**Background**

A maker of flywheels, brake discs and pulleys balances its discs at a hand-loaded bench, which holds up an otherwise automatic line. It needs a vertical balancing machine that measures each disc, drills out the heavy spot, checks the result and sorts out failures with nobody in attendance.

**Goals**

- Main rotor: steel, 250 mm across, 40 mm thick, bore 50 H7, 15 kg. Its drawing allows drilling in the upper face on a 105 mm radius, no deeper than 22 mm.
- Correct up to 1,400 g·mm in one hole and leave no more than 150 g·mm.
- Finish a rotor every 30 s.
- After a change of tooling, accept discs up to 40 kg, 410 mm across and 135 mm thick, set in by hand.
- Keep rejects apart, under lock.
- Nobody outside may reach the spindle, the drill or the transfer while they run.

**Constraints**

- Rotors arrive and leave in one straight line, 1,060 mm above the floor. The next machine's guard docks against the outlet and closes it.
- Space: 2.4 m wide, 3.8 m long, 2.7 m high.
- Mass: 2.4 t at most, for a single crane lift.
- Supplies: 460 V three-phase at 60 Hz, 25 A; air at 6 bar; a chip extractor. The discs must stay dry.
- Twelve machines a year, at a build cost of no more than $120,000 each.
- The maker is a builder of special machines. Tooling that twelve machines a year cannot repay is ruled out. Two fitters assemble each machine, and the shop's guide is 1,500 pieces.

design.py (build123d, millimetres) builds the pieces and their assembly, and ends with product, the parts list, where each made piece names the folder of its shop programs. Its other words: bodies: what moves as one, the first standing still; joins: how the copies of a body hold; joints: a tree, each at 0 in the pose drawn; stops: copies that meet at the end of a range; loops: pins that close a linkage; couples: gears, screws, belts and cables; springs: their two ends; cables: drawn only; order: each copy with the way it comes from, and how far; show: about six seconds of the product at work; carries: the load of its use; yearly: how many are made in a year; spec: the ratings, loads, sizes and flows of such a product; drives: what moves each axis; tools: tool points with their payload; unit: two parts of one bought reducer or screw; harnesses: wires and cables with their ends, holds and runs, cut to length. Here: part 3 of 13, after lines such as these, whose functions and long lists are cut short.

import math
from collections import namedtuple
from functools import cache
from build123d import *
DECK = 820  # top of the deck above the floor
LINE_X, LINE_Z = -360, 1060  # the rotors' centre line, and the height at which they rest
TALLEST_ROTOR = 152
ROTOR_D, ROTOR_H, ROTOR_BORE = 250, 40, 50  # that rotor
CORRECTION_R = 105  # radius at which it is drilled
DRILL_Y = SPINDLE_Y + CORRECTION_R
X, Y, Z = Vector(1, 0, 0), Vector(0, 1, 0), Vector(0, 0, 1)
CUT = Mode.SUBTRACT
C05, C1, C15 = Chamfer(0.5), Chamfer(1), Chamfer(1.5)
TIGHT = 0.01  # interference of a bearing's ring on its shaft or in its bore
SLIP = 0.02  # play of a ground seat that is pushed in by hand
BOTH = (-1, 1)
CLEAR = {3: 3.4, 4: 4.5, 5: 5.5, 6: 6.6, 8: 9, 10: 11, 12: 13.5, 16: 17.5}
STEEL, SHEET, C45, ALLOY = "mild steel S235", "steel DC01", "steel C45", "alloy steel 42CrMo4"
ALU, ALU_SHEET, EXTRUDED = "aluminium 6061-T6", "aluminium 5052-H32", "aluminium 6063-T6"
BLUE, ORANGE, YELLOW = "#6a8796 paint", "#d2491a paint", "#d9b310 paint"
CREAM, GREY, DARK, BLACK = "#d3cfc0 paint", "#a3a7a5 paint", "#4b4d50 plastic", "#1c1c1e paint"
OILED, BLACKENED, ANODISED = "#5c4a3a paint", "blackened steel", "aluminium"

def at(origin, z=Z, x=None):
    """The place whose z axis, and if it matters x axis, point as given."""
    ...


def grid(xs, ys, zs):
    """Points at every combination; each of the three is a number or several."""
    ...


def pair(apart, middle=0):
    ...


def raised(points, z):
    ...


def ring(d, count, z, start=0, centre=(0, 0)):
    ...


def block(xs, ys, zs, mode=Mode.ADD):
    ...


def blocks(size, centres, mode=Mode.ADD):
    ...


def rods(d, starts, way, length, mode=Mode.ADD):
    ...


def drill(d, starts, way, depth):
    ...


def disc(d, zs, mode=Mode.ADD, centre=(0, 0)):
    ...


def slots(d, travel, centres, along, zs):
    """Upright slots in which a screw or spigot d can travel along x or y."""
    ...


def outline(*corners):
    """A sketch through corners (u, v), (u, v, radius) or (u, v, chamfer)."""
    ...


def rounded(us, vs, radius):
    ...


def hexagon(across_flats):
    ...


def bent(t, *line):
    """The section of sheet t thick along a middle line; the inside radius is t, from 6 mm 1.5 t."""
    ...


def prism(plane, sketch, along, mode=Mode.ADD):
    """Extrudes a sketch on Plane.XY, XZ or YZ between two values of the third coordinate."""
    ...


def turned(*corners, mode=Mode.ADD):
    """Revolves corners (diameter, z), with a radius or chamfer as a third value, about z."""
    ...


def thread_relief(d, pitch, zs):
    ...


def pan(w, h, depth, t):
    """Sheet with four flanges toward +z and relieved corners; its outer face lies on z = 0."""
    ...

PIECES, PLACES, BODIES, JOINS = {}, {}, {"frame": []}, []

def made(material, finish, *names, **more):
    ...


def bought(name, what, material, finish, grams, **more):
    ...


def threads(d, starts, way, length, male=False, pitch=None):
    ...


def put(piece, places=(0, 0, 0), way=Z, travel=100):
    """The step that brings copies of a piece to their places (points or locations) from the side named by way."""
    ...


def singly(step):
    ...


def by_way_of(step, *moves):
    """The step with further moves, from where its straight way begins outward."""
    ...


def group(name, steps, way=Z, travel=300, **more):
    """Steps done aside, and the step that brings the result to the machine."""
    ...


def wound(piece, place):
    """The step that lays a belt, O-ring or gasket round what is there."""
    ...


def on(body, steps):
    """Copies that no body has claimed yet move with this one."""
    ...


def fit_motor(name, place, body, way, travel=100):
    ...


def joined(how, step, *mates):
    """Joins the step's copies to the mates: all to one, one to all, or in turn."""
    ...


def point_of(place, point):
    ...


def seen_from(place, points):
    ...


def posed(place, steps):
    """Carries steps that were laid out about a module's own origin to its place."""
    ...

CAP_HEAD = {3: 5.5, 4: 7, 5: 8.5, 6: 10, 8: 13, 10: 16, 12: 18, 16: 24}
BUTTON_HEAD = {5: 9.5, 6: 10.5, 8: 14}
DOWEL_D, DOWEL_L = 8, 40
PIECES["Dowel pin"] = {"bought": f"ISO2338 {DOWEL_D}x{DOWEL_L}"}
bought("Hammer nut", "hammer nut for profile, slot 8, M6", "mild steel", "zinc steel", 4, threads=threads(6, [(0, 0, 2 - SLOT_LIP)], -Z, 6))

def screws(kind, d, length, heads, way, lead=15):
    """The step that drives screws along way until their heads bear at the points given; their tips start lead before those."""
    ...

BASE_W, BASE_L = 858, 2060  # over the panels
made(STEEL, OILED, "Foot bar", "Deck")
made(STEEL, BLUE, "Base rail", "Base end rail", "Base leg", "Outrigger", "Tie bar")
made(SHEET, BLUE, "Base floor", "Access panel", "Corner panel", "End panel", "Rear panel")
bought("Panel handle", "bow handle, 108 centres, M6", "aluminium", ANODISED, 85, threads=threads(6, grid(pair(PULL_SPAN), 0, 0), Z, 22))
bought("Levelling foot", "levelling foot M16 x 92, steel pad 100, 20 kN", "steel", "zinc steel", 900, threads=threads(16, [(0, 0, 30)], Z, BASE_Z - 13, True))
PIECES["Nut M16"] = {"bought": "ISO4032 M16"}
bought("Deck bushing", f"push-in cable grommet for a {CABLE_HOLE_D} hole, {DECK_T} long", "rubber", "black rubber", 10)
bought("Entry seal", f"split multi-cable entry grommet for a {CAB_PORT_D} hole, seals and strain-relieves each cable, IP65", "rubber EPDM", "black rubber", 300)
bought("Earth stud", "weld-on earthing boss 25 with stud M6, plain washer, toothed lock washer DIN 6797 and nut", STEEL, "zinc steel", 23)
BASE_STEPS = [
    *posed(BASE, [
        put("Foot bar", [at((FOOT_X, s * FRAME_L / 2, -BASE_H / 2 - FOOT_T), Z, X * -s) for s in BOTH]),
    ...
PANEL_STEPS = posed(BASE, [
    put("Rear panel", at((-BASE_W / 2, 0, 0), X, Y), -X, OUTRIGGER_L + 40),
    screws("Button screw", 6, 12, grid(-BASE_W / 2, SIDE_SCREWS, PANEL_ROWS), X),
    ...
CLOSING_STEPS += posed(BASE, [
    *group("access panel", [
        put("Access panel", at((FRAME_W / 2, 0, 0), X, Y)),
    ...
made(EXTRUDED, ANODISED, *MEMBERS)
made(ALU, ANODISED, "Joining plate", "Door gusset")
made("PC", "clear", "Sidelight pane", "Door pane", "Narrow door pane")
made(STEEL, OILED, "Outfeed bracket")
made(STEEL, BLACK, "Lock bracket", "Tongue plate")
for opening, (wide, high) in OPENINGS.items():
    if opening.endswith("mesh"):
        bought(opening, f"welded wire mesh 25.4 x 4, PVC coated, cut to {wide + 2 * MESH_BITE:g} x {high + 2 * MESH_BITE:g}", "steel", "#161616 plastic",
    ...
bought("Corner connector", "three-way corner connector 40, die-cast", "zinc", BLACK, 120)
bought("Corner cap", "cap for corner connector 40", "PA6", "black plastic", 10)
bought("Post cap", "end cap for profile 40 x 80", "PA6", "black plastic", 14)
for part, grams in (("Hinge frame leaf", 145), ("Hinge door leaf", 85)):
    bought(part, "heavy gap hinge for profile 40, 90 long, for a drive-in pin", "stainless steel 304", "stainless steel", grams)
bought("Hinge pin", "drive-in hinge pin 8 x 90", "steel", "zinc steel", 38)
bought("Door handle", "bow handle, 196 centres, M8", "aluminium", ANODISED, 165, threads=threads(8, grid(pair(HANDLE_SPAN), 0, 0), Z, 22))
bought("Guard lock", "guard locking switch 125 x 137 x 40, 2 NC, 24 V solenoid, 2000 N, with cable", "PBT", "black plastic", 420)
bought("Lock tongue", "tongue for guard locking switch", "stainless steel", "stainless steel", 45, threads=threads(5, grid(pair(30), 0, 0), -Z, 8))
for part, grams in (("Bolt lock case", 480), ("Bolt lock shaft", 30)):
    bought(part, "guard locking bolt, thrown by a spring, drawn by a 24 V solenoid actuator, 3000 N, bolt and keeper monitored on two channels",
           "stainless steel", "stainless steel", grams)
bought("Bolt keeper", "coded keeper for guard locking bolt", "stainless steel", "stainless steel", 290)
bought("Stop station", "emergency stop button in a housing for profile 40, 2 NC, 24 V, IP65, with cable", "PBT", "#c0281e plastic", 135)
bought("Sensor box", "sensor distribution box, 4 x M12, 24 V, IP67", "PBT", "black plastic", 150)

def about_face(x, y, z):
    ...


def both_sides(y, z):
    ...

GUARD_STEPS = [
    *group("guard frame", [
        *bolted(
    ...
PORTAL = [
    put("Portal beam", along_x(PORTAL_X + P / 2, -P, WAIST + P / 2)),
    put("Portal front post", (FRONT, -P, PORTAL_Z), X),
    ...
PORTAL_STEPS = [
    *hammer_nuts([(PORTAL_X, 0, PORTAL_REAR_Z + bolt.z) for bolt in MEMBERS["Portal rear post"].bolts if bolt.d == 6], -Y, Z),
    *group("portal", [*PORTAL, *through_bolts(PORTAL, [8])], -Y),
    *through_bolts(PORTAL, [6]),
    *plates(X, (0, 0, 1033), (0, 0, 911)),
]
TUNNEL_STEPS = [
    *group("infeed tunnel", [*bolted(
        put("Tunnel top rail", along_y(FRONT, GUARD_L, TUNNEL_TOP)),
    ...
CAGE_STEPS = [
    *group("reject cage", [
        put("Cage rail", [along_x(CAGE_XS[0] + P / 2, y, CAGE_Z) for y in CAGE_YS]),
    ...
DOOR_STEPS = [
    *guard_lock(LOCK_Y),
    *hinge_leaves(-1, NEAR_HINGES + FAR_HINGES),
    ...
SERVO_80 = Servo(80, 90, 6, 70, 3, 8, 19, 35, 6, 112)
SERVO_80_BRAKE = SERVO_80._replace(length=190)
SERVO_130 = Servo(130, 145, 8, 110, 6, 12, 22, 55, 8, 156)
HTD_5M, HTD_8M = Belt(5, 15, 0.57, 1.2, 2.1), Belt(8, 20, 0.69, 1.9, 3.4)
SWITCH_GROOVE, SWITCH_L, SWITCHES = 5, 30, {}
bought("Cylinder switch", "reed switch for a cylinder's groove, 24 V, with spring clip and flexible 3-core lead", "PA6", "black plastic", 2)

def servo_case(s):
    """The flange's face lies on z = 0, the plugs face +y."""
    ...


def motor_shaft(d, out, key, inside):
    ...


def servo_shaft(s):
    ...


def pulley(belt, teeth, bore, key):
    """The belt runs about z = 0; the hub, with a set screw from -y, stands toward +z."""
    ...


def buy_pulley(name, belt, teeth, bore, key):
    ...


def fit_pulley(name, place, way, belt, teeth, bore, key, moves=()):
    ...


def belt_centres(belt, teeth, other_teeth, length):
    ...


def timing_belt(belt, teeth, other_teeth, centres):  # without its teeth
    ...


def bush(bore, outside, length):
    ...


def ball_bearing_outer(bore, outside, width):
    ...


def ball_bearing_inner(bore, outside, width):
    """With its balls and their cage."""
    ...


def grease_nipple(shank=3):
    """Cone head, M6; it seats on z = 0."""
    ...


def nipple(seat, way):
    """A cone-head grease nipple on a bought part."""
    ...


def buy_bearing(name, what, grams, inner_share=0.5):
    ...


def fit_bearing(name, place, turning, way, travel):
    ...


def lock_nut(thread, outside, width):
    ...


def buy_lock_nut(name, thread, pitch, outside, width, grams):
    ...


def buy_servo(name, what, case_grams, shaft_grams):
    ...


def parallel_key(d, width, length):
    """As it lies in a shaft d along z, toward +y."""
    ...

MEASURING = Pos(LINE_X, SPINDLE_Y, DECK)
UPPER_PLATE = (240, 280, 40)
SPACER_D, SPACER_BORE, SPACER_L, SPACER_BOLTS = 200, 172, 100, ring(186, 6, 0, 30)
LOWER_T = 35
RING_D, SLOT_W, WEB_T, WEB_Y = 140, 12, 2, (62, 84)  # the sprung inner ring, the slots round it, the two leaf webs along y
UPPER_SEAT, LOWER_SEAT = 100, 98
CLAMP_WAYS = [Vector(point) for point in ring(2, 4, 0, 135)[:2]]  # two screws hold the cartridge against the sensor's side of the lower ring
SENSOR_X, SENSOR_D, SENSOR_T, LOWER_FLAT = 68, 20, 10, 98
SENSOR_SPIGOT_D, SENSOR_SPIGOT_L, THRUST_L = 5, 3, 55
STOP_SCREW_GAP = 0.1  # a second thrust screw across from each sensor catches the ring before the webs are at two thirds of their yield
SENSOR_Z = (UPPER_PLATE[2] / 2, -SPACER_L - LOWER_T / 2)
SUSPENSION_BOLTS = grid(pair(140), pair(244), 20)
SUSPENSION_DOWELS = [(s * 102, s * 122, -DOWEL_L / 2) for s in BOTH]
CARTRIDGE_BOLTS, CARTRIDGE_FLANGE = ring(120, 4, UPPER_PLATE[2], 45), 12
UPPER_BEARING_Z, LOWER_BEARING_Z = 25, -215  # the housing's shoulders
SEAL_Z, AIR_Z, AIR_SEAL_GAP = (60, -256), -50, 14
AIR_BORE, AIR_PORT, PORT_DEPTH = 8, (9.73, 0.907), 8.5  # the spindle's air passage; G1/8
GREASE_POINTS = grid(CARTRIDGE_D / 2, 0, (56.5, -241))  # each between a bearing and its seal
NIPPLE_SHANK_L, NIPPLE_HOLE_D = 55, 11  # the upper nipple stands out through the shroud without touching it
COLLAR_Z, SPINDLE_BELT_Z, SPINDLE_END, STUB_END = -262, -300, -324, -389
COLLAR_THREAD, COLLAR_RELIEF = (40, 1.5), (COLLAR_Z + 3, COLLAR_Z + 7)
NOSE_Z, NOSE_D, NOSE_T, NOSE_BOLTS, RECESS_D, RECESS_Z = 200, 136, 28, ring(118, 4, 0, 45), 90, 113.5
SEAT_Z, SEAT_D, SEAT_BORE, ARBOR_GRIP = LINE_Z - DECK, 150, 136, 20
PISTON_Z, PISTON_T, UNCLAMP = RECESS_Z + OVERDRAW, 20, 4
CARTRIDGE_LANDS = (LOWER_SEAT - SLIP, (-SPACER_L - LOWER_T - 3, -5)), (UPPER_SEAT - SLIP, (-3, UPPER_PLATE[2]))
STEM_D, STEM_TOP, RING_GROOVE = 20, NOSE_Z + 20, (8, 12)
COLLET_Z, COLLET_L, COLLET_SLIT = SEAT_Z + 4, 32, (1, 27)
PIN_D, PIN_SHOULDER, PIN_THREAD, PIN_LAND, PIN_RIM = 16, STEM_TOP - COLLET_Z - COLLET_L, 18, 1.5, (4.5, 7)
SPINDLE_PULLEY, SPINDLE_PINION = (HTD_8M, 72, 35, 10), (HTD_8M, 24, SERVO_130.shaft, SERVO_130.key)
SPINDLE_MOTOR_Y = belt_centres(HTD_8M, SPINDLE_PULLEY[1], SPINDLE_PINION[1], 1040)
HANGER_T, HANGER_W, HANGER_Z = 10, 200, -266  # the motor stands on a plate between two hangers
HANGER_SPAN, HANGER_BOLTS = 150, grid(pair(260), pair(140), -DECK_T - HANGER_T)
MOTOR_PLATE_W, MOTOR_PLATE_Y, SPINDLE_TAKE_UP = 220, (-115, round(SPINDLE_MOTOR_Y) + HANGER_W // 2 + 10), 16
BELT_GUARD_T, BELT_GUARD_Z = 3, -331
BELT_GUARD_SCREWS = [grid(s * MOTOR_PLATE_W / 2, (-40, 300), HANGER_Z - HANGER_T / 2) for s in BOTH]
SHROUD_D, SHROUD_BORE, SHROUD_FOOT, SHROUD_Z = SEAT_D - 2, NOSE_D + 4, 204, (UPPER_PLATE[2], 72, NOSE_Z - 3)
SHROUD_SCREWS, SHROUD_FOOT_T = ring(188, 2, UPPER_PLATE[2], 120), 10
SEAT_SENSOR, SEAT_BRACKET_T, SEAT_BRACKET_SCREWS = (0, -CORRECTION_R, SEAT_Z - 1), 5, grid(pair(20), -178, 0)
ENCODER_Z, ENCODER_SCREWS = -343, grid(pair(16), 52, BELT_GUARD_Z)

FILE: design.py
def make_spindle_belt_guard():
    """Shuts belt and pulleys in against the motor plate, and keeps the encoder from turning."""
    (near, far), t = MOTOR_PLATE_Y, BELT_GUARD_T
    with BuildPart() as tray:
        pan(MOTOR_PLATE_W + 2 * t, far - near + 2 * t + 2, HANGER_Z + 5 - BELT_GUARD_Z, t)
    with BuildPart() as guard:
        add(Pos(0, (near + far) / 2, BELT_GUARD_Z) * tray.part)
        slots(18, SPINDLE_TAKE_UP, [(0, 0, 0)], Y, (BELT_GUARD_Z, BELT_GUARD_Z + t))
        drill(3, ENCODER_SCREWS, Z, t)
        drill_for_mounts("Spindle belt guard-1", t)
        for s, holes in zip(BOTH, BELT_GUARD_SCREWS):
            drill(CLEAR[5], holes, X * s, t)
    return guard.part


def make_encoder_case():
    high = BELT_GUARD_Z - ENCODER_Z
    with BuildPart() as case:
        disc(58, (-46, 0))
        prism(Plane.YZ, bent(1, (20, -0.5), (34, -0.5), (34, high - 0.5), (68, high - 0.5)), 28)  # spring plate
        rods(14, [(0, 0, -32)], X, 45)
        disc(22.1, (-46, 0), CUT)
        slots(CLEAR[3], SPINDLE_TAKE_UP, ENCODER_SCREWS, Y, (high - 1, high))
    return case.part


def make_encoder_shaft():
    with BuildPart() as shaft:
        turned((12, -46), (22, -46), (22, 1), (28, 1), (28, 9), (12, 9))
        drill(5, [(0, 0, 5)], X, 14)
    return shaft.part


for plate, face, level in (("Upper", UPPER_PLATE[0] / 2, SENSOR_Z[0]), ("Lower", LOWER_FLAT, -LOWER_T / 2)):
    made(ALLOY, BLACKENED, plate + " suspension plate",
         threads=[tap for s in BOTH for tap in threads(12, [(s * face, 0, level)], X * -s, face - RING_D / 2 - SLOT_W)])
for way in CLAMP_WAYS:
    PIECES["Lower suspension plate"]["threads"] += threads(12, [way * RING_D / 2 - Z * LOWER_T / 2], -way, (RING_D - LOWER_SEAT) / 2)
made(ALU, ANODISED, "Chip shroud")
made(STEEL, BLACK, "Seat sensor bracket")
made(ALLOY, "ground steel", "Spindle", "Preload spacer", "Arbor base", "Collet")
made(ALLOY, "ground steel", "Pull pin", threads=threads(12, [(0, 0, PIN_SHOULDER)], -Z, PIN_THREAD, True))
made(ALLOY, "ground steel", "Release piston", threads=threads(12, [(0, 0, STEM_TOP - PISTON_Z)], -Z, PIN_THREAD + 4))
made(C45, BLACKENED, "Spindle housing", "Spacer tube")
made(STEEL, BLUE, "Motor hanger", "Motor plate")
made(SHEET, YELLOW, "Spindle belt guard")
bought("Force sensor", "piezoelectric force sensor 20 x 10 with centring spigot 5, 15 kN, 4 pC/N, 1000 N/um, with low-noise lead",
       "stainless steel", "stainless steel", 22)
bought("Thrust screw", f"ball-ended thrust screw M12 x {THRUST_L}, 12.9, hardened flat-faced ball", "alloy steel", BLACKENED, 39,
       threads=threads(12, [(0, 0, THRUST_L)], -Z, THRUST_L - 3.5, True))
PIECES["Thin nut M12"] = {"bought": "ISO4035 M12"}
buy_bearing("Upper bearing", "taper roller bearing 32010, 50 x 80 x 20", 370, 0.65)
buy_bearing("Roller bearing", "taper roller bearing 30208, 40 x 80 x 19.75", 420)
bought("Spindle seal", "shaft seal 60 x 80 x 8, form A", "rubber NBR", "black rubber", 32)
bought("Air seal", "pressure shaft seal 45 x 62 x 7, 10 bar", "rubber NBR", "black rubber", 22)
bought("Seal circlip", "bore circlip DIN 472 62 x 2, groove 65 x 2.15", "spring steel", "blackened spring steel", 12, flexible=True)
buy_lock_nut("Preload collar", *COLLAR_THREAD, 58, 14, 135)
bought("Air fitting", "long push-in fitting G1/8 for 6 mm tube", "brass", "brass", 45, threads=threads(AIR_PORT[0], [(0, 0, 0)], Z, 14, True, AIR_PORT[1]))
bought("Spindle key", "parallel key DIN 6885 A 10 x 8 x 28", "steel C45", "steel", 17)
bought("Piston ring", "O-ring 84.5 x 3", "rubber NBR", "black rubber", 2.5)
bought("Disc spring stack", "30 disc springs DIN 2093 B, 40 x 20.4 x 1.5, in series, 79.5 free, 1600 N at 66", "spring steel", BLACKENED, 330)
bought("Collet spring", "wave spring 44 x 49, 12 free, 90 N at 7", "spring steel", "steel", 8)
buy_pulley("Spindle pulley", *SPINDLE_PULLEY)
buy_pulley("Spindle pinion", *SPINDLE_PINION)
bought("Spindle belt", "timing belt HTD 8M, 20 wide, endless, 1040 long", "rubber", "black rubber", 120, flexible=True)
buy_servo("Spindle motor", "servo motor 1.5 kW, 2000 rpm, 7.16 N m, flange 130, 460 V", 6900, 500)
bought("Encoder case", "hollow-shaft encoder 58, bore 12, 2048 lines and index, spring plate, 24 V", "aluminium", BLACK, 240)
bought("Encoder shaft", "hollow-shaft encoder 58, bore 12, 2048 lines and index, spring plate, 24 V", "stainless steel", "steel", 60,
    threads=threads(5, [(6, 0, 5)], X, 8))


def sensor_set(z, face):
    """A sensor on the inner ring's flat; a screw in the outer plate bends the webs 0.07 aside, which keeps 1 kN on it."""
    return [
        by_way_of(put("Force sensor", at((SENSOR_X, 0, z), X), X, SENSOR_SPIGOT_L + 0.2), Z * math.copysign(40, z)),
        put("Thrust screw", at((SENSOR_X + SENSOR_T, 0, z), X), X, 60),
        put("Thrust screw", at((-RING_D / 2 - STOP_SCREW_GAP, 0, z), -X), -X, 60),
        *[put("Thin nut M12", at((s * face, 0, z), X * s), X * s, 40) for s in BOTH],
    ]


def seat_sensor(name):
    return [*group(name, [put("Seat sensor bracket"), put("Part sensor", SEAT_SENSOR, -Z, 30)], travel=100),
            screws("Cap screw", 6, 20, raised(SEAT_BRACKET_SCREWS, SEAT_BRACKET_T), -Z)]


MOTOR_DOWN = at((0, SPINDLE_MOTOR_Y, HANGER_Z), -Z, -X)
MEASURING_STEPS = posed(MEASURING, [
    *group("suspension", [
        put("Spacer tube", (0, 0, -SPACER_L)),
        put("Upper suspension plate"),
        screws("Cap screw", 6, 45, raised(SPACER_BOLTS, UPPER_PLATE[2] - 7), -Z),
    ]),
    screws("Cap screw", 12, 35, SUSPENSION_BOLTS, -Z),
    joined("press", put("Dowel pin", SUSPENSION_DOWELS), "Deck-1"),
    *group("spindle cartridge", [
        put("Spindle housing"),
        *[joined("press", put("Air seal", at((0, 0, AIR_Z + s * AIR_SEAL_GAP), Z * -s), Z * s, 230), "Spindle housing-1") for s in BOTH],
        *[put("Seal circlip", at((0, 0, AIR_Z + s * AIR_SEAL_GAP), Z * s), Z * s, 230) for s in BOTH],
        fit_bearing("Upper bearing", (0, 0, UPPER_BEARING_Z), "spindle", Z, 70),
        joined("press", put("Spindle seal", at((0, 0, SEAL_Z[0] + 8), -Z)), "Spindle housing-1"),
        joined("press", on("spindle", put("Spindle", travel=480)), "Upper bearing inner-1", "Roller bearing inner-1"),
        fit_bearing("Roller bearing", at((0, 0, LOWER_BEARING_Z), -Z), "spindle", -Z, 190),
        joined("press", put("Spindle seal", (0, 0, SEAL_Z[1]), -Z, 160), "Spindle housing-1"),
        *on("spindle", [
            put("Preload spacer", (0, 0, COLLAR_Z), -Z, 170),
            put("Preload collar", at((0, 0, COLLAR_Z), -Z), -Z, 140),
        ]),
    ], Z, 450),
    *singly(screws("Cap screw", 6, 20, raised(CARTRIDGE_BOLTS, UPPER_PLATE[2] + CARTRIDGE_FLANGE), -Z)),
    # The lower plate centres itself on the cartridge's land; only then is it screwed to the tube and clamped, and the sensors come last.
    put("Lower suspension plate", (0, 0, -SPACER_L), -Z, 300),
    screws("Cap screw", 6, 45, raised(SPACER_BOLTS, -SPACER_L - LOWER_T), Z, 300),
    *[put("Thrust screw", at(way * CARTRIDGE_LANDS[0][0] / 2 + Z * SENSOR_Z[1], way), way, 55) for way in CLAMP_WAYS],
    put("Grease nipple", at(GREASE_POINTS[1], X, Y), X, 20),
    by_way_of(put("Air fitting", at((-37, 0, AIR_Z), -X), -X, 170), Z * -200, X * -BASE_W),
    *sensor_set(SENSOR_Z[0], UPPER_PLATE[0] / 2),
    *sensor_set(SENSOR_Z[1], LOWER_FLAT),
    put("Chip shroud", travel=200),
    screws("Cap screw", 5, 20, raised(SHROUD_SCREWS, SHROUD_Z[0] + SHROUD_FOOT_T), -Z),
    put("Grease nipple", at(GREASE_POINTS[0], X, Y), X, 60),
    *seat_sensor("arbor sensor"),

    *on("spindle", [
        *on("drawbar", group("release piston", [put("Release piston", (0, 0, PISTON_Z)), wound("Piston ring", (0, 0, PISTON_Z + 10))], Z, 120)),
        put("Disc spring stack", (0, 0, PISTON_Z + PISTON_T)),
        put("Arbor base", (0, 0, NOSE_Z)),
        # With the stack free the base stands 13 high; these screws then hold by 12, and draw it down in turn.
        screws("Cap screw", 8, 45, raised(NOSE_BOLTS, NOSE_Z + ARBOR_GRIP), -Z),
        put("Collet spring", (0, 0, SEAT_Z - 3)),
        put("Collet", (0, 0, COLLET_Z)),
        on("drawbar", put("Pull pin", (0, 0, COLLET_Z + COLLET_L))),
    ]),
    *group("spindle drive", [
        put("Motor plate"),
        joined("weld", put("Motor hanger", both_sides(SPINDLE_MOTOR_Y, 0)), "Motor plate-1"),
        fit_motor("Spindle motor", MOTOR_DOWN, "spindle motor", Z),
        screws("Cap screw", 8, 30, ring(SERVO_130.bolts, 4, HANGER_Z + SERVO_130.flange, 45, (0, SPINDLE_MOTOR_Y)), -Z, 150),
        *on("spindle motor", fit_pulley("Spindle pinion", at((0, SPINDLE_MOTOR_Y, SPINDLE_BELT_Z), -Z, -X), Z, *SPINDLE_PINION)),
    ], -Z, 150),
    screws("Cap screw", 10, 25, [(x, y + SPINDLE_MOTOR_Y, z) for x, y, z in HANGER_BOLTS], Z, 120),
    *on("spindle", [
        put("Spindle key", (0, 0, SPINDLE_BELT_Z - 5), Y, 30),
        *fit_pulley("Spindle pulley", at((0, 0, SPINDLE_BELT_Z), -Z, -X), Z, *SPINDLE_PULLEY, moves=[Z * -30, X * BASE_W]),
    ]),
    wound("Spindle belt", at((0, 0, SPINDLE_BELT_Z), Z, Y)),
    put("Spindle belt guard", way=-Z, travel=140),
    *[screws("Button screw", 5, 12, [Vector(hole) + X * s * BELT_GUARD_T for hole in holes], X * -s) for s, holes in zip(BOTH, BELT_GUARD_SCREWS)],
    fit_motor("Encoder", (0, 0, ENCODER_Z), "spindle", -Z),
    on("spindle", screws("Set screw", 5, 8, [(14, 0, ENCODER_Z + 5)], -X)),
    screws("Cap screw", 3, 6, raised(ENCODER_SCREWS, BELT_GUARD_Z - 1), Z, 60),
])
JOINS += [[bearing + " bearing outer-1", "Spindle housing-1", "press"] for bearing in ("Upper", "Roller")]


# ---------------------------------------------------------------- column and drill unit: x and y from the quill's axis, z from the floor

DRILLING = Pos(LINE_X, DRILL_Y, 0)
COLUMN_W, COLUMN_T, COLUMN_WEB_T, COLUMN_FOOT_T, FACE_T = 250, 16, 12, 25, 20
COLUMN_REAR, COLUMN_THROAT, COLUMN_FACE, COLUMN_RIDGE = -472, -235, -125, -310
COLUMN_Z, COLUMN_KNEE, COLUMN_TOP = DECK + COLUMN_FOOT_T, 1595, 1842
COLUMN_BOLTS = grid((COLUMN_REAR + 20, COLUMN_THROAT - 95), pair(COLUMN_W + 60), COLUMN_Z)
COLUMN_DOWELS = grid(COLUMN_REAR + 80, pair(COLUMN_W + 60), DECK - DOWEL_L / 2)
DUCT_W, DUCT_H, DUCT_T, DUCT_R, SHORT_DUCT, LONG_DUCT, TWIN_DUCT = 60, 40, 2, 7, 200, 560, 700
TWIN_CHANNEL = 14.5  # from the twin duct's wall to the middle of each channel
COLUMN_DUCT = at((COLUMN_THROAT - DUCT_W / 2, -COLUMN_W / 2, DECK + 4), Z, -X)
HOUSING_Z, HOUSING_TOP, HOUSING_W, HOUSING_FRONT, HOUSING_FLANGE = 1508, 1850, 140, 105, 20
HOUSING_BOLTS = grid(COLUMN_FACE, pair(216), (1540, 1810))
HOUSING_DOWELS = grid(COLUMN_FACE - FACE_T, pair(216), 1742)
QUILL_D, QUILL_Z, QUILL_TOP, FEED = 80, 1460, 1845, 215
QUILL_RISE = HOUSING_TOP - QUILL_TOP
GUIDE_NOSE_D, GUIDE_NOSE_Z = 104, QUILL_Z + 12  # the housing guides the quill down to its end
NOSE_BEARING, TAIL_BEARING, SLEEVE_BEARING = (25, 52, 15), (20, 42, 12), (30, 55, 13)
NOSE_CAP_BOLTS, QUILL_BORE, QUILL_PLAY = 66, 36, 0.03
NOSE_SEAT, TAIL_SEAT = (QUILL_Z + 3, QUILL_Z + 3 + 2 * NOSE_BEARING[2]), QUILL_TOP - 14
NOSE_THREAD, NOSE_RELIEF, NOSE_THREAD_END = (25, 1.5), (NOSE_SEAT[1] - 5, NOSE_SEAT[1] - 1), NOSE_SEAT[1] + 16
WIPER, NIPPLE_AT = (90, 7), (0, HOUSING_W / 2, 1580)
CHUCK_Z, DRILL_D = 1395, 12  # mouth of the ER25 chuck
DRILL_TIP = LINE_Z + TALLEST_ROTOR + 73  # drill and hood clear the tallest rotor as it is lifted off the arbor
SPANNER_AF, SPANNER_Z = 30, (CHUCK_Z + 27, CHUCK_Z + 45)  # flats that hold the spindle while its nut is tightened
CHUCK_THREAD, CHUCK_RELIEF = (32, 1.5), (CHUCK_Z + 15, CHUCK_Z + 19)
CHUCK_CONE, CHUCK_FLOOR = ((25, CHUCK_Z), (16, CHUCK_Z + 32)), CHUCK_Z + 45
SPLINE_AF, SPLINE_PLAY, SPLINE_Z, SLEEVE_BORE = 14, 0.08, (QUILL_TOP + 4, 2130), 17
SCREW_X, LUG_Z, LUG_H, LUG_W, LUG_FLAT = 68, 1775, 40, 40, QUILL_D / 2 - 4
NUT_POCKET_W, NUT_POCKET_X, NUT_POCKET_Z, LUG_SLOT_W = 60, QUILL_D / 2 + 5, LUG_Z - FEED, 24
LUG_SCREWS = grid(NUT_POCKET_X, 0, pair(LUG_H / 2, LUG_Z + LUG_H / 2))  # where their heads bear
FEED_NUT_HOLES = ring(38, 4, 0, 45)
HEAD_PLATE_T = 12
HEAD_PLATE_Z = HOUSING_TOP + HEAD_PLATE_T
FEED_SHOULDER, FEED_THREAD, FEED_PILOT = HOUSING_TOP - 12, 293, 36  # FK 12 mount
# Back and floor of two slots in the nut's pocket: one through the bore's wall for the lug's neck, one for the end of the screw.
POCKET_SLOTS = (LUG_FLAT - 2, NUT_POCKET_Z - 9), (SCREW_X - 12, FEED_SHOULDER - FEED_THREAD - 8)
FEED_BELT_Z = FEED_SHOULDER + 49.5
FEED_PULLEY, FEED_PINION = (HTD_5M, 30, 10, 3), (HTD_5M, 30, SERVO_80.shaft, SERVO_80.key)
FEED_MOTOR = (SCREW_X, -belt_centres(HTD_5M, 30, 30, 400))
FEED_MOTOR_Z, FEED_TAKE_UP, FEED_HEAD_SINK = HOUSING_TOP + 4, 3, 3.5
DRILL_MOTOR_GLAND = (0, 118, -40)
FEED_MOTOR_PLACE, PLUG_L = about_face(*FEED_MOTOR, FEED_MOTOR_Z), 85
FEED_MOTOR_BOLTS = ring(SERVO_80.bolts, 4, HEAD_PLATE_Z - FEED_HEAD_SINK, 45, FEED_MOTOR)
FEED_SOCKETS = grid(pair(28), SERVO_80.square / 2 + 22, 42 - SERVO_80_BRAKE.length)
FEED_COVER_POSTS = grid(SCREW_X, (FEED_MOTOR[1] / 2, 45), HEAD_PLATE_Z)
POCKET_SCREWS = grid(HOUSING_FRONT, pair(90), (1530, 1830))
SLEEVE_BOLTS = grid((-40, 24), pair(116), HOUSING_TOP)
HEAD_PLATE_BOLTS, HEAD_DOWELS = (grid(x, pair(116), HOUSING_TOP) for x in (-90, -8))
CASE_Z, CASE_H, CASE_W, CASE_WALL, CASE_X = 2040, 100, 200, 8, (-368, 80)
SLEEVE_BEARING_Z, SLEEVE_HALF, SLEEVE_ROOM = (HEAD_PLATE_Z + 22, CASE_Z - 13), 46, 48
CHEEK_T, CHEEK_BOLTS = 12, grid((-38, 20), 0, (1965, 2005))
DRILL_BELT_Z = CASE_Z + CASE_H - 26
SLEEVE_Z, SLEEVE_HEX_L = (SLEEVE_BEARING_Z[0] - 18, DRILL_BELT_Z + 24), 40
SLEEVE_NUT_Z, SLEEVE_THREAD = DRILL_BELT_Z + 12, (30, 1.5)
SLEEVE_SEAT, SLEEVE_KEY_AT = (SLEEVE_BEARING_Z[0], SLEEVE_BEARING_Z[0] + SLEEVE_BEARING[2]), Pos(0, 0, DRILL_BELT_Z - 4)
# The lower bearing floats; the upper one is held between its shoulder and the belt case.
SLEEVE_BORES = (SLEEVE_BEARING[1] + SLIP, (HEAD_PLATE_Z, SLEEVE_SEAT[1] + 0.5)), (SLEEVE_BEARING[1] - TIGHT, (SLEEVE_BEARING_Z[1], CASE_Z))
DRILL_PULLEY, DRILL_PINION = (HTD_8M, 44, 30, 8), (HTD_8M, 22, 24, 8)
DRILL_MOTOR_X = -belt_centres(HTD_8M, DRILL_PULLEY[1], DRILL_PINION[1], 800)
MOTOR_SLIDE, MOTOR_SLIDE_AT, DRILL_TAKE_UP = (212, CASE_W, 16), Pos(DRILL_MOTOR_X, 0, CASE_Z + CASE_H), 20
MOTOR_SLIDE_BOLTS, B5_SEAT, B5_BOLTS = grid(pair(164), pair(164), 0), 130.1, ring(165, 4, 0, 45)
CASE_LID_SCREWS, CASE_END_T, CASE_END_SCREWS = ring(140, 3, 0, 60), 4, pair(CASE_W - CASE_WALL)
HOOD_D, HOOD_H, HOOD_STROKE, HOOD_ARM_T = 60, 48, 190, 10
HOOD_Y, HOOD_Z = (ROTOR_D - HOOD_D) / 2 - CORRECTION_R, DRILL_TIP  # its rim stands wholly on the rotor
HOOD_PORT_Z, HOOD_INLET_D, HOOD_DOWN = 26, 16, HOOD_Z - LINE_Z - ROTOR_H
HOOD_CYLINDER, HOOD_GUIDE = (-30, -118), (-36, -82)
HOOD_CYLINDER_Z = HOOD_Z + HOOD_H + HOOD_ARM_T + 26
HOOD_BRACKET_BOLTS = grid((-62, -10), -HOUSING_W / 2, (1540, 1600))
HOOD_BRACKET_X, HOOD_BRACKET_Z = (-75, 3), (HOOD_CYLINDER_Z - 12, 1620)
GUIDE_BUSH, HOOD_WINDOW, DRILL_HOLE_D = (16, 18, 20), 22, DRILL_D + 4
HOOD_CYLINDER_L = 94 + HOOD_STROKE
HOOD_DOWN_PORT = Vector(0, -22.5, HOOD_CYLINDER_L - 13)  # its regulator is set to 1.5 bar: the hood bears on the rotor with 120 N
REGULATOR_MOUTH = Vector(-24, 0, 14)
HOSE_D, SPIGOT_SEAT, SPIGOT_AT = 32, 34, (-1020, 1500, DECK)  # the chips' way to the extractor
CUFF_GRIP, CUFF_L = 25, 50


def duct_holes(length):
    return grid(0, 0, pair(length - 2 * max(30, length / 10), length / 2))


def make_column_side():
    with BuildPart() as side:
        prism(Plane.XZ, outline((COLUMN_REAR, COLUMN_Z), (COLUMN_THROAT, COLUMN_Z), (COLUMN_THROAT, HOUSING_Z, 70), (COLUMN_FACE - FACE_T, HOUSING_Z),
                                (COLUMN_FACE - FACE_T, COLUMN_TOP), (COLUMN_RIDGE, COLUMN_TOP), (COLUMN_REAR, COLUMN_KNEE, 40)), COLUMN_T)
        drill(5, [point_of(COLUMN_DUCT, hole) for hole in duct_holes(TWIN_DUCT)], Y, COLUMN_W)
    return side.part


def make_column_foot():
    with BuildPart() as foot:
        block((COLUMN_REAR - 20, COLUMN_THROAT + 12), COLUMN_W + 110, (DECK, COLUMN_Z))
        prism(Plane.XY, rounded(pair(DUCT_W + 16, COLUMN_DUCT.position.X), (-COLUMN_W, -COLUMN_W / 2), 6), (DECK, COLUMN_Z), CUT)  # for the cable duct
        drill(CLEAR[16], COLUMN_BOLTS, -Z, COLUMN_FOOT_T)
        drill(DOWEL_D, raised(COLUMN_DOWELS, DECK), Z, COLUMN_FOOT_T)
    return foot.part


def make_column_back():
    """Back, slope and roof in one bent plate, set in between the sides."""
    back, roof, front = COLUMN_REAR + COLUMN_T, COLUMN_TOP - COLUMN_T, COLUMN_FACE - FACE_T
    with BuildPart() as web:
        prism(Plane.XZ, bent(COLUMN_WEB_T, (back, COLUMN_Z), (back, COLUMN_KNEE - 5), (COLUMN_RIDGE + 9, roof), (front, roof)), COLUMN_W - 2 * COLUMN_T)
        drill(16, [(COLUMN_THROAT + 15, 0, roof + COLUMN_WEB_T / 2)], -Z, COLUMN_WEB_T)  # for a lifting eye
        drill_for_mounts("Column back-1", COLUMN_WEB_T)
    return web.part


def make_column_throat():
    with BuildPart() as web:
        block((0, COLUMN_WEB_T), COLUMN_W - 2 * COLUMN_T, (0, COLUMN_TOP - COLUMN_Z - COLUMN_T - COLUMN_WEB_T / 2))
    return web.part


def make_column_face():
    with BuildPart() as face:
        block((COLUMN_FACE - FACE_T, COLUMN_FACE), COLUMN_W + 8, (HOUSING_Z, COLUMN_TOP))
        drill(12, HOUSING_BOLTS, -X, FACE_T)
        drill(DOWEL_D, HOUSING_DOWELS, X, FACE_T)
    return face.part


def nut_pocket(stock=0):
    """Lies beside the bore, with a wall between; its floor is the lower stop."""
    return rounded(NUT_POCKET_W - 2 * stock, (NUT_POCKET_Z + stock, HOUSING_TOP + 20), 9)


def pocket_slot(floor):
    return rounded(LUG_SLOT_W, (floor, HOUSING_TOP + 20), 8.5)


def quill_casting(stock=0):
    """The housing before its holes, with stock on the faces that are machined."""
    zs, nose = (HOUSING_Z, HOUSING_TOP + stock), GUIDE_NOSE_Z - stock
    with BuildPart() as casting:
        prism(Plane.XY, rounded((COLUMN_FACE, HOUSING_FRONT), HOUSING_W, 8), zs)
        block((COLUMN_FACE - stock, COLUMN_FACE + HOUSING_FLANGE), 246, (HOUSING_Z, COLUMN_TOP))
        block((0, HOUSING_FRONT + stock), HOUSING_W - 16, zs)
        block(HOOD_BRACKET_X, (-HOUSING_W / 2 - stock, 0), (HOUSING_Z, HOOD_BRACKET_Z[1]))
        prism(Plane.YZ, rounded(90, (HOUSING_Z + 25, HOUSING_TOP - 35), 15), (COLUMN_FACE - stock, -62), CUT)  # cored out
        disc(GUIDE_NOSE_D, (nose, HOUSING_Z))
        disc(QUILL_D - 2 * stock, (nose, zs[1]), CUT)
        prism(Plane.YZ, nut_pocket(stock), (NUT_POCKET_X + stock, HOUSING_FRONT + stock), CUT)
    return casting.part


def make_quill_housing():
    with BuildPart() as housing:
        add(quill_casting())
        for back, floor in POCKET_SLOTS:
            prism(Plane.YZ, pocket_slot(floor), (back, HOUSING_FRONT), CUT)
        disc(WIPER[0], (GUIDE_NOSE_Z, GUIDE_NOSE_Z + WIPER[1]), CUT)
        drill(CLEAR[12], HOUSING_BOLTS, X, HOUSING_FLANGE)
        drill(DOWEL_D, HOUSING_DOWELS, X, DOWEL_L)
        drill(8, SLEEVE_BOLTS + HEAD_PLATE_BOLTS, -Z, 24)
        drill(DOWEL_D, HEAD_DOWELS, -Z, 16)
        drill(5, POCKET_SCREWS, -X, 14)
        drill(8, HOOD_BRACKET_BOLTS, Y, 20)
        drill(6, [NIPPLE_AT], -Y, 12)
        drill(4, [NIPPLE_AT], -Y, HOUSING_W / 2)
    return housing.part


def make_quill_wiper():
    outside, width = WIPER
    with BuildPart() as wiper:
        turned((QUILL_D - QUILL_PLAY, -3), (QUILL_D + 4, 0), (outside, 0), (outside, width), (QUILL_D + 3, width), (QUILL_D - QUILL_PLAY, -1))
    return wiper.part


def make_grease_nipple():
    return grease_nipple(NIPPLE_SHANK_L)


def make_pocket_cover():
    with BuildPart() as cover:
        prism(Plane.YZ, rounded(116, (HOUSING_Z + 4, HOUSING_TOP - 2), 4), (HOUSING_FRONT, HOUSING_FRONT + 3))
        drill(CLEAR[5], POCKET_SCREWS, X, 3)
    return cover.part


def make_quill():
    d, nose, tail, seat = QUILL_D - QUILL_PLAY, NOSE_BEARING[1] - TIGHT, TAIL_BEARING[1] - TIGHT, NOSE_SEAT[1]
    with BuildPart() as quill:
        turned((nose, QUILL_Z, C05), (d, QUILL_Z, C15), (d, QUILL_TOP, C1), (tail, QUILL_TOP, C1), (tail, TAIL_SEAT), (QUILL_BORE, TAIL_SEAT),
               (QUILL_BORE, seat + 20), (45, seat + 20, 1), (45, seat), (nose, seat))
        block((LUG_FLAT, QUILL_D), QUILL_D, (LUG_Z, LUG_Z + LUG_H), CUT)  # the flat keys the lug
        drill(8, LUG_SCREWS, -X, NUT_POCKET_X)
        drill(5, ring(NOSE_CAP_BOLTS, 4, QUILL_Z, 45), Z, 14)
    return quill.part


def make_quill_cap():
    """Clamps the nose bearings; its bore is a gap seal on the spindle."""
    with BuildPart() as cap:
        turned((34.4, -10), (QUILL_D - 2, -10, C1), (QUILL_D - 2, 0), (51.95, 0), (51.95, 3, C05), (45, 3), (45, 0), (34.4, 0))
        drill(CLEAR[5], ring(NOSE_CAP_BOLTS, 4, 0, 45), -Z, 10)
    return cap.part


def make_drill_spindle():
    """ER25 chuck below, a hexagon that slides in the drive sleeve above."""
    nose, tail, shoulder, (mouth, throat) = NOSE_BEARING[0], TAIL_BEARING[0] + TIGHT, NOSE_SEAT[0], CHUCK_CONE
    chuck = [(0, CHUCK_FLOOR), (throat[0], CHUCK_FLOOR), throat, mouth, (32, CHUCK_Z, C1), (32, CHUCK_RELIEF[1]), (34, CHUCK_RELIEF[1]), (34, shoulder, C1)]
    shaft = [(nose + TIGHT, shoulder), (nose + TIGHT, NOSE_RELIEF[0]), (nose, NOSE_RELIEF[0]), (nose, NOSE_THREAD_END - 1), (nose - 2, NOSE_THREAD_END),
             (nose - 2, TAIL_SEAT), (tail, TAIL_SEAT), (tail, SPLINE_Z[0], C1), (0, SPLINE_Z[0])]
    with BuildPart() as spindle:
        turned(*chuck, *shaft)
        thread_relief(*CHUCK_THREAD, CHUCK_RELIEF)
        thread_relief(*NOSE_THREAD, NOSE_RELIEF)
        prism(Plane.XY, hexagon(SPLINE_AF - SPLINE_PLAY), SPLINE_Z)
        for s in BOTH:
            block(40, (s * SPANNER_AF / 2, s * SPANNER_AF), SPANNER_Z, CUT)
    return spindle.part


def make_drill_collet():
    with BuildPart() as collet:
        turned((DRILL_D - 0.04, -9), (20, -9), (20, -5), (26, -5), (26, -3), (25, 0), (25 - 50 * 4.5 / 32, 25), (DRILL_D - 0.04, 25))
        for z, start in ((3, 0), (13, 45)):
            with Locations((0, 0, z)):
                with PolarLocations(10, 4, start):
                    Box(10, 0.6, 34, mode=CUT)
    return collet.part


def make_collet_nut():
    with BuildPart() as nut:
        turned((20, -9), (36, -9), (42, -5), (42, 12), (32, 12), (32, -2), (26.4, -2), (26.4, -5), (20, -5))
        with PolarLocations(21, 6):
            Box(4, 5, 18, mode=CUT)
    return nut.part


def make_twist_drill():
    flute_l, lead = 100, 66
    with BuildPart() as bit:
        turned((0, 0), (DRILL_D, 3.6), (DRILL_D, 151), (0, 151))
        for y in pair(10):
            flute = Face(Wire.make_circle(3.8, Plane((0, y, -1))))
            add(Solid.extrude_linear_with_rotation(flute, (0, 0, -1), Z * flute_l, 360 * flute_l / lead), mode=CUT)
    return bit.part


def make_nose_bearing_outer():
    return ball_bearing_outer(*NOSE_BEARING)


def make_nose_bearing_inner():
    return ball_bearing_inner(*NOSE_BEARING)


def make_tail_bearing_outer():
    return ball_bearing_outer(*TAIL_BEARING)


def make_tail_bearing_inner():
    return ball_bearing_inner(*TAIL_BEARING)


def make_sleeve_bearing_outer():
    return ball_bearing_outer(*SLEEVE_BEARING)


def make_sleeve_bearing_inner():
    return ball_bearing_inner(*SLEEVE_BEARING)


def make_nose_lock_nut():
    return lock_nut(25, 38, 12)


def make_feed_lug():
    """Its neck runs in the housing's slot; it is screwed to the quill before the ball nut goes in."""
    with BuildPart() as lug:
        block((NUT_POCKET_X + 1, SCREW_X + 24), LUG_W, (LUG_Z, LUG_Z + LUG_H))
        block((LUG_FLAT, SCREW_X), LUG_SLOT_W - 0.2, (LUG_Z, LUG_Z + LUG_H))
        disc(28, (LUG_Z, LUG_Z + LUG_H), CUT, (SCREW_X, 0))
        drill(5, [(SCREW_X + x, y, LUG_Z + LUG_H) for x, y, _ in FEED_NUT_HOLES], -Z, 14)
        drill(CLEAR[8], LUG_SCREWS, -X, NUT_POCKET_X - LUG_FLAT)
        drill(CAP_HEAD[8] + 1, LUG_SCREWS, X, SCREW_X)
    return lug.part


def make_feed_screw():
    """Its shoulder lies on z = 0, the thread below."""
    with BuildPart() as screw:
        turned((0, -FEED_THREAD), (16, -FEED_THREAD), (16, 0), (12, 0), (12, 40), (10, 40), (10, 72), (0, 72))
        add(Pos(0, 0, FEED_BELT_Z - FEED_SHOULDER + 2) * make_feed_key(), mode=CUT)
    return screw.part


def make_feed_key():
    return parallel_key(*FEED_PULLEY[2:], 16)


def make_feed_nut():
    with BuildPart() as nut:
        turned((16, -40), (27.98, -40), (27.98, 0), (48, 0), (48, 10), (16, 10))
        blocks((10, 50, 30), grid(pair(50), 0, 0), CUT)
        drill(CLEAR[5], FEED_NUT_HOLES, Z, 10)
        nipple((20, 0, 5), X)
    return nut.part


def make_feed_support_outer():
    with BuildPart() as housing:
        turned((19.1, 2), (54, 2), (54, 12), (FEED_PILOT - SLIP, 12), (FEED_PILOT - SLIP, 29), (19.1, 29))
        with PolarLocations(32, 4):
            Box(20, 60, 80, mode=CUT)
        drill(CLEAR[4], ring(44, 4, 2, 45), Z, 10)
        drill(8, ring(44, 4, 2, 45), Z, 5)
    return housing.part


def make_feed_support_inner():
    return bush(12, 19, 31)


def make_feed_lock_nut():
    return lock_nut(12, 22, 8)


def make_head_plate():
    """Closes the housing, and reaches out to carry the feed motor, which slides in slots to tension its belt."""
    x, y = FEED_MOTOR
    half = HOUSING_W / 2
    with BuildPart() as plate:
        prism(Plane.XY, outline((-110, half, 6), (-110, -half, 6), (x - 44, -half, 8), (x - 44, y - 46, 6), (x + 44, y - 46, 6), (x + 44, half, 6)),
            (HOUSING_TOP, HEAD_PLATE_Z))
        prism(Plane.XY, rounded(pair(82, x), pair(82 + FEED_TAKE_UP, y), 5), (HOUSING_TOP, FEED_MOTOR_Z), CUT)
        disc(30, (HOUSING_TOP, HEAD_PLATE_Z), CUT)
        disc(FEED_PILOT, (HOUSING_TOP, HEAD_PLATE_Z), CUT, (x, 0))
        slots(SERVO_80.spigot, FEED_TAKE_UP, [(x, y, 0)], Y, (HOUSING_TOP, HEAD_PLATE_Z))
        slots(CLEAR[6], FEED_TAKE_UP, FEED_MOTOR_BOLTS, Y, (HOUSING_TOP, HEAD_PLATE_Z))
        slots(BUTTON_HEAD[6] + 0.5, FEED_TAKE_UP, FEED_MOTOR_BOLTS, Y, (HEAD_PLATE_Z - FEED_HEAD_SINK, HEAD_PLATE_Z))
        drill(4, ring(44, 4, HOUSING_TOP, 45, (x, 0)), Z, HEAD_PLATE_T)
        drill(5, FEED_COVER_POSTS, -Z, HEAD_PLATE_T)
        drill(CLEAR[8], SLEEVE_BOLTS + HEAD_PLATE_BOLTS, Z, HEAD_PLATE_T)
        drill(DOWEL_D, HEAD_DOWELS, Z, HEAD_PLATE_T)
    return plate.part


FEED_COVER = (70, 236, 51.5)
FEED_COVER_AT = at((SCREW_X + 6, -50, HEAD_PLATE_Z + FEED_COVER[2]), -Z, X)


def make_feed_cover():
    with BuildPart() as cover:
        pan(*FEED_COVER, 1.5)
        drill(CLEAR[5], [point_of(FEED_COVER_AT.inverse(), post) for post in FEED_COVER_POSTS], -Z, FEED_COVER[2])
        blocks((CAP_HEAD[6] + 1, 16, 14), seen_from(FEED_COVER_AT.inverse(), FEED_MOTOR_BOLTS), CUT)  # clears the heads of the motor's screws
    return cover.part


def make_cover_spacer():
    with BuildPart() as spacer:
        prism(Plane.XY, hexagon(8), (0, 50))
        disc(5, (-8, 0))
        disc(5, (38, 50), CUT)
    return spacer.part


def make_feed_motor_case():
    return servo_case(SERVO_80_BRAKE)


def make_feed_motor_shaft():
    return servo_shaft(SERVO_80_BRAKE._replace(shaft_l=40))


def make_angled_plug():
    """Screws onto a socket along z; the cable leaves toward +y."""
    with BuildPart() as plug:
        turned((0, -12), (27, -12), (27, 28, 6), (0, 28))
        rods(26, [(0, 0, 14)], Y, 72)
        rods(20, [(0, 72, 14)], Y, PLUG_L - 72)
        disc(22, (-12, 0), CUT)
    return plug.part


def make_feed_pulley():
    return pulley(*FEED_PULLEY)


def make_feed_pinion():
    return pulley(*FEED_PINION)


def make_feed_belt():
    return timing_belt(HTD_5M, FEED_PULLEY[1], FEED_PINION[1], -FEED_MOTOR[1])


def make_sleeve_housing():
    with BuildPart() as housing:
        block((-54, 36), 2 * SLEEVE_HALF, (HEAD_PLATE_Z, CASE_Z))
        block((-54, 36), HOUSING_W, (HEAD_PLATE_Z, HEAD_PLATE_Z + 14))
        disc(SLEEVE_ROOM, (HEAD_PLATE_Z, CASE_Z), CUT)
        for d, zs in SLEEVE_BORES:
            disc(d, zs, CUT)
        drill(CLEAR[8], SLEEVE_BOLTS, Z, 30)
        drill(DOWEL_D, HEAD_DOWELS, Z, 30)
        for s in BOTH:
            drill(10, [(x, s * SLEEVE_HALF, z) for x, _, z in CHEEK_BOLTS], Y * -s, 20)
    return housing.part


def make_drive_sleeve():
    """Runs in bearings of its own, so that the belt's pull stays off the drill spindle."""
    (foot, top), (lower, upper), d = SLEEVE_Z, SLEEVE_SEAT, SLEEVE_BEARING[0]
    with BuildPart() as sleeve:
        turned((0, foot), (37, foot, C1), (37, lower), (d + TIGHT, lower), (d + TIGHT, upper), (d, upper), (d, top, C1),
               (SLEEVE_BORE, top), (SLEEVE_BORE, foot + SLEEVE_HEX_L), (0, foot + SLEEVE_HEX_L - 0.3 * SLEEVE_BORE))
        prism(Plane.XY, hexagon(SPLINE_AF), (foot, foot + SLEEVE_HEX_L), CUT)
        add(SLEEVE_KEY_AT * make_sleeve_key(), mode=CUT)
    return sleeve.part


def make_sleeve_lock_nut():
    return lock_nut(SLEEVE_THREAD[0], 45, 12)


def make_sleeve_key():
    return parallel_key(*DRILL_PULLEY[2:], 25)


def make_sleeve_spacer():
    return bush(30.05, 37, DRILL_BELT_Z - 22 - CASE_Z)


def make_bearing_spacer():
    """Between the inner rings, so that the lock nut's force passes no ball."""
    return bush(30.05, 37, SLEEVE_BEARING_Z[1] - SLEEVE_SEAT[1])


def make_belt_case():
    """Rectangular tube along x, with the motor on its roof."""
    top = CASE_Z + CASE_H
    with BuildPart() as case:
        prism(Plane.YZ, rounded(CASE_W, (CASE_Z, top), CASE_WALL + 4), CASE_X)
        prism(Plane.YZ, rounded(CASE_W - 2 * CASE_WALL, (CASE_Z + CASE_WALL, top - CASE_WALL), 4), CASE_X, CUT)
        drill(44, [(0, 0, CASE_Z)], Z, CASE_WALL)
        drill(122, [(0, 0, top)], -Z, CASE_WALL)
        drill(90, [MOTOR_SLIDE_AT.position], -Z, CASE_WALL)
        drill(8, seen_from(MOTOR_SLIDE_AT, MOTOR_SLIDE_BOLTS), -Z, CASE_WALL)
        drill(5, raised(CASE_LID_SCREWS, top), -Z, CASE_WALL)
        drill(10, [(0, -CASE_W / 2, DRILL_BELT_Z - 17)], Y, CASE_WALL)  # for the key of the pulley's set screw
        for s, x in zip(BOTH, CASE_X):
            drill(4, grid(x, CASE_END_SCREWS, CASE_Z + CASE_H / 2), X * -s, 14)
    return case.part


def make_motor_slide():
    """Carries the drill motor, and slides on the belt case to tension the belt."""
    w, h, t = MOTOR_SLIDE
    with BuildPart() as plate:
        prism(Plane.XY, rounded(w, h, 8), (0, t))
        disc(B5_SEAT, (0, t), CUT)  # IEC 90 B5 bell
        drill(10, B5_BOLTS, Z, t)
        slots(CLEAR[8], DRILL_TAKE_UP, MOTOR_SLIDE_BOLTS, X, (0, t))
    return plate.part


def make_belt_case_end():
    """Comes off, to lay the belt in and to feel its tension."""
    with BuildPart() as end:
        prism(Plane.YZ, rounded(CASE_W + 6, CASE_H - 2, 12), CASE_END_T)
        drill(CLEAR[4], grid(-CASE_END_T / 2, CASE_END_SCREWS, 0), X, CASE_END_T)
    return end.part

def make_belt_case_lid():
    with BuildPart() as lid:
        disc(156, (0, 3))
        drill(CLEAR[5], CASE_LID_SCREWS, Z, 3)
    return lid.part


def make_belt_case_cheek():
    with BuildPart() as cheek:
        prism(Plane.XZ, outline((CASE_X[0] + 20, CASE_Z), (CASE_X[0] + 20, 1890, 8), (-70, 1890, 8), (-70, 1945, 8), (36, 1945, 4), (36, CASE_Z)), CHEEK_T)
        prism(Plane.XZ, rounded((CASE_X[0] + 50, -100), (1920, 1945), 8), CHEEK_T, CUT)
        drill(CLEAR[10], [(x, -CHEEK_T / 2, z) for x, _, z in CHEEK_BOLTS], Y, CHEEK_T)
    return cheek.part


def make_drill_motor_case():
    """IEC 90L B5: the flange's face lies on z = 0, the terminal box faces +y."""
    with BuildPart() as case:
        turned((24.1, 3.5), (129.97, 3.5), (129.97, 0), (200, 0), (200, -11), (137, -11), (137, -40), (146, -40), (146, -205), (174, -205), (174, -283, 16),
            (0, -283), (0, -200), (24.1, -200))
        with Locations((0, 0, -130)):
            with PolarLocations(79, 24, 7.5):
                Box(16, 3, 150)  # fins
        block(98, (60, 134), (-160, -62))
        rods(24, [DRILL_MOTOR_GLAND], -Z, 22)  # cable gland M20
        drill(12, B5_BOLTS, -Z, 11)
    return case.part


def make_drill_motor_shaft():
    return motor_shaft(24, 50, 8, 199.9)


def make_drill_pulley():
    return pulley(*DRILL_PULLEY)


def make_drill_pinion():
    return pulley(*DRILL_PINION)


def make_drill_belt():
    return timing_belt(HTD_8M, DRILL_PULLEY[1], DRILL_PINION[1], -DRILL_MOTOR_X)


def hood_cylinder_holes(z):
    return grid(pair(32.5, HOOD_CYLINDER[0]), pair(32.5, HOOD_CYLINDER[1]), z)


def hood_window():
    """Frees the guide rod between its two bushes."""
    foot, top = HOOD_BRACKET_Z
    with BuildPart() as window:
        prism(Plane.XZ, rounded(pair(HOOD_WINDOW, HOOD_GUIDE[0]), (foot + 24, top - 24), 5), (-HOUSING_W / 2 - HOOD_WINDOW, -HOUSING_W / 2))
    return window.part


def make_hood_bracket():
    """Hangs from the housing's side; its foot is an ISO mounting 32, its leg guides the hood's rod."""
    wall, neck, (foot, top) = -HOUSING_W / 2, HOUSING_Z + 12, HOOD_BRACKET_Z
    (x0, x1), (left, right) = pair(46, HOOD_CYLINDER[0]), HOOD_BRACKET_X
    with BuildPart() as bracket:
        prism(Plane.XZ, outline((x0, foot), (x1, foot), (x1, neck, 9), (right, neck), (right, top), (left, top), (left, neck), (x0, neck, 9)), (wall - 24, wall))
        block((x0, x1), (HOOD_CYLINDER[1] - 24, wall), (foot, HOOD_CYLINDER_Z))
        disc(30, (foot, HOOD_CYLINDER_Z), CUT, HOOD_CYLINDER)
        add(hood_window(), mode=CUT)
        disc(GUIDE_BUSH[1], HOOD_BRACKET_Z, CUT, HOOD_GUIDE)
        drill(CLEAR[6], hood_cylinder_holes(HOOD_CYLINDER_Z), -Z, 12)
        drill(CLEAR[8], HOOD_BRACKET_BOLTS, -Y, 24)
        drill(14, [(x, y - 24, z) for x, y, z in HOOD_BRACKET_BOLTS], Y, 9)
    return bracket.part


def make_guide_bush():
    return bush(*GUIDE_BUSH)


def make_hood_cylinder_case():
    """ISO cylinder 32: its front face lies on z = 0, the rod points to -z."""
    length = HOOD_CYLINDER_L
    with BuildPart() as case:
        prism(Plane.XY, rounded(43, 43, 8), (0, length))
        for z in (0, length - 26):
            prism(Plane.XY, rounded(45, 45, 3), (z, z + 26))
        block(pair(SWITCH_GROOVE, -19), SWITCH_GROOVE, (26, length - 26), CUT)
        disc(29.9, (-10, 0))
        disc(12.1, (-10, 26), CUT)
        disc(32, (26, length - 26), CUT)
        drill(6, grid(pair(32.5), pair(32.5), 0), Z, 16)
        rods(12, [(-22.5, 0, 13)], -X, 16)  # flow control on the lower G1/8 port
        drill(AIR_PORT[0], [HOOD_DOWN_PORT], Y, PORT_DEPTH)
    return case.part


def make_hood_cylinder_shaft():
    with BuildPart() as rod:
        turned((0, -48), (10, -48), (10, -26), (12, -26), (12, 26 + HOOD_STROKE), (31.9, 26 + HOOD_STROKE), (31.9, 68 + HOOD_STROKE), (0, 68 + HOOD_STROKE))
    return rod.part


def make_port_regulator():
    """Screws into a cylinder's G1/8 port, whose seat is z = 0; the tube enters its swivelling elbow from -x."""
    with BuildPart() as regulator:
        turned((0, -6), (AIR_PORT[0], -6), (AIR_PORT[0], 0), (14, 0), (14, 5), (17, 5), (17, 28, C1), (6, 28), (6, 36), (13, 36), (13, 44, C1), (0, 44))
        for across_flats, zs in ((15, (0, 5)), (10, (28, 31))):
            prism(Plane.XY, hexagon(across_flats), zs)
        rods(12, [REGULATOR_MOUTH], X, -REGULATOR_MOUTH.X)
        drill(6, [REGULATOR_MOUTH], X, -REGULATOR_MOUTH.X)
        disc(4, (-6, REGULATOR_MOUTH.Z), CUT)
    return regulator.part
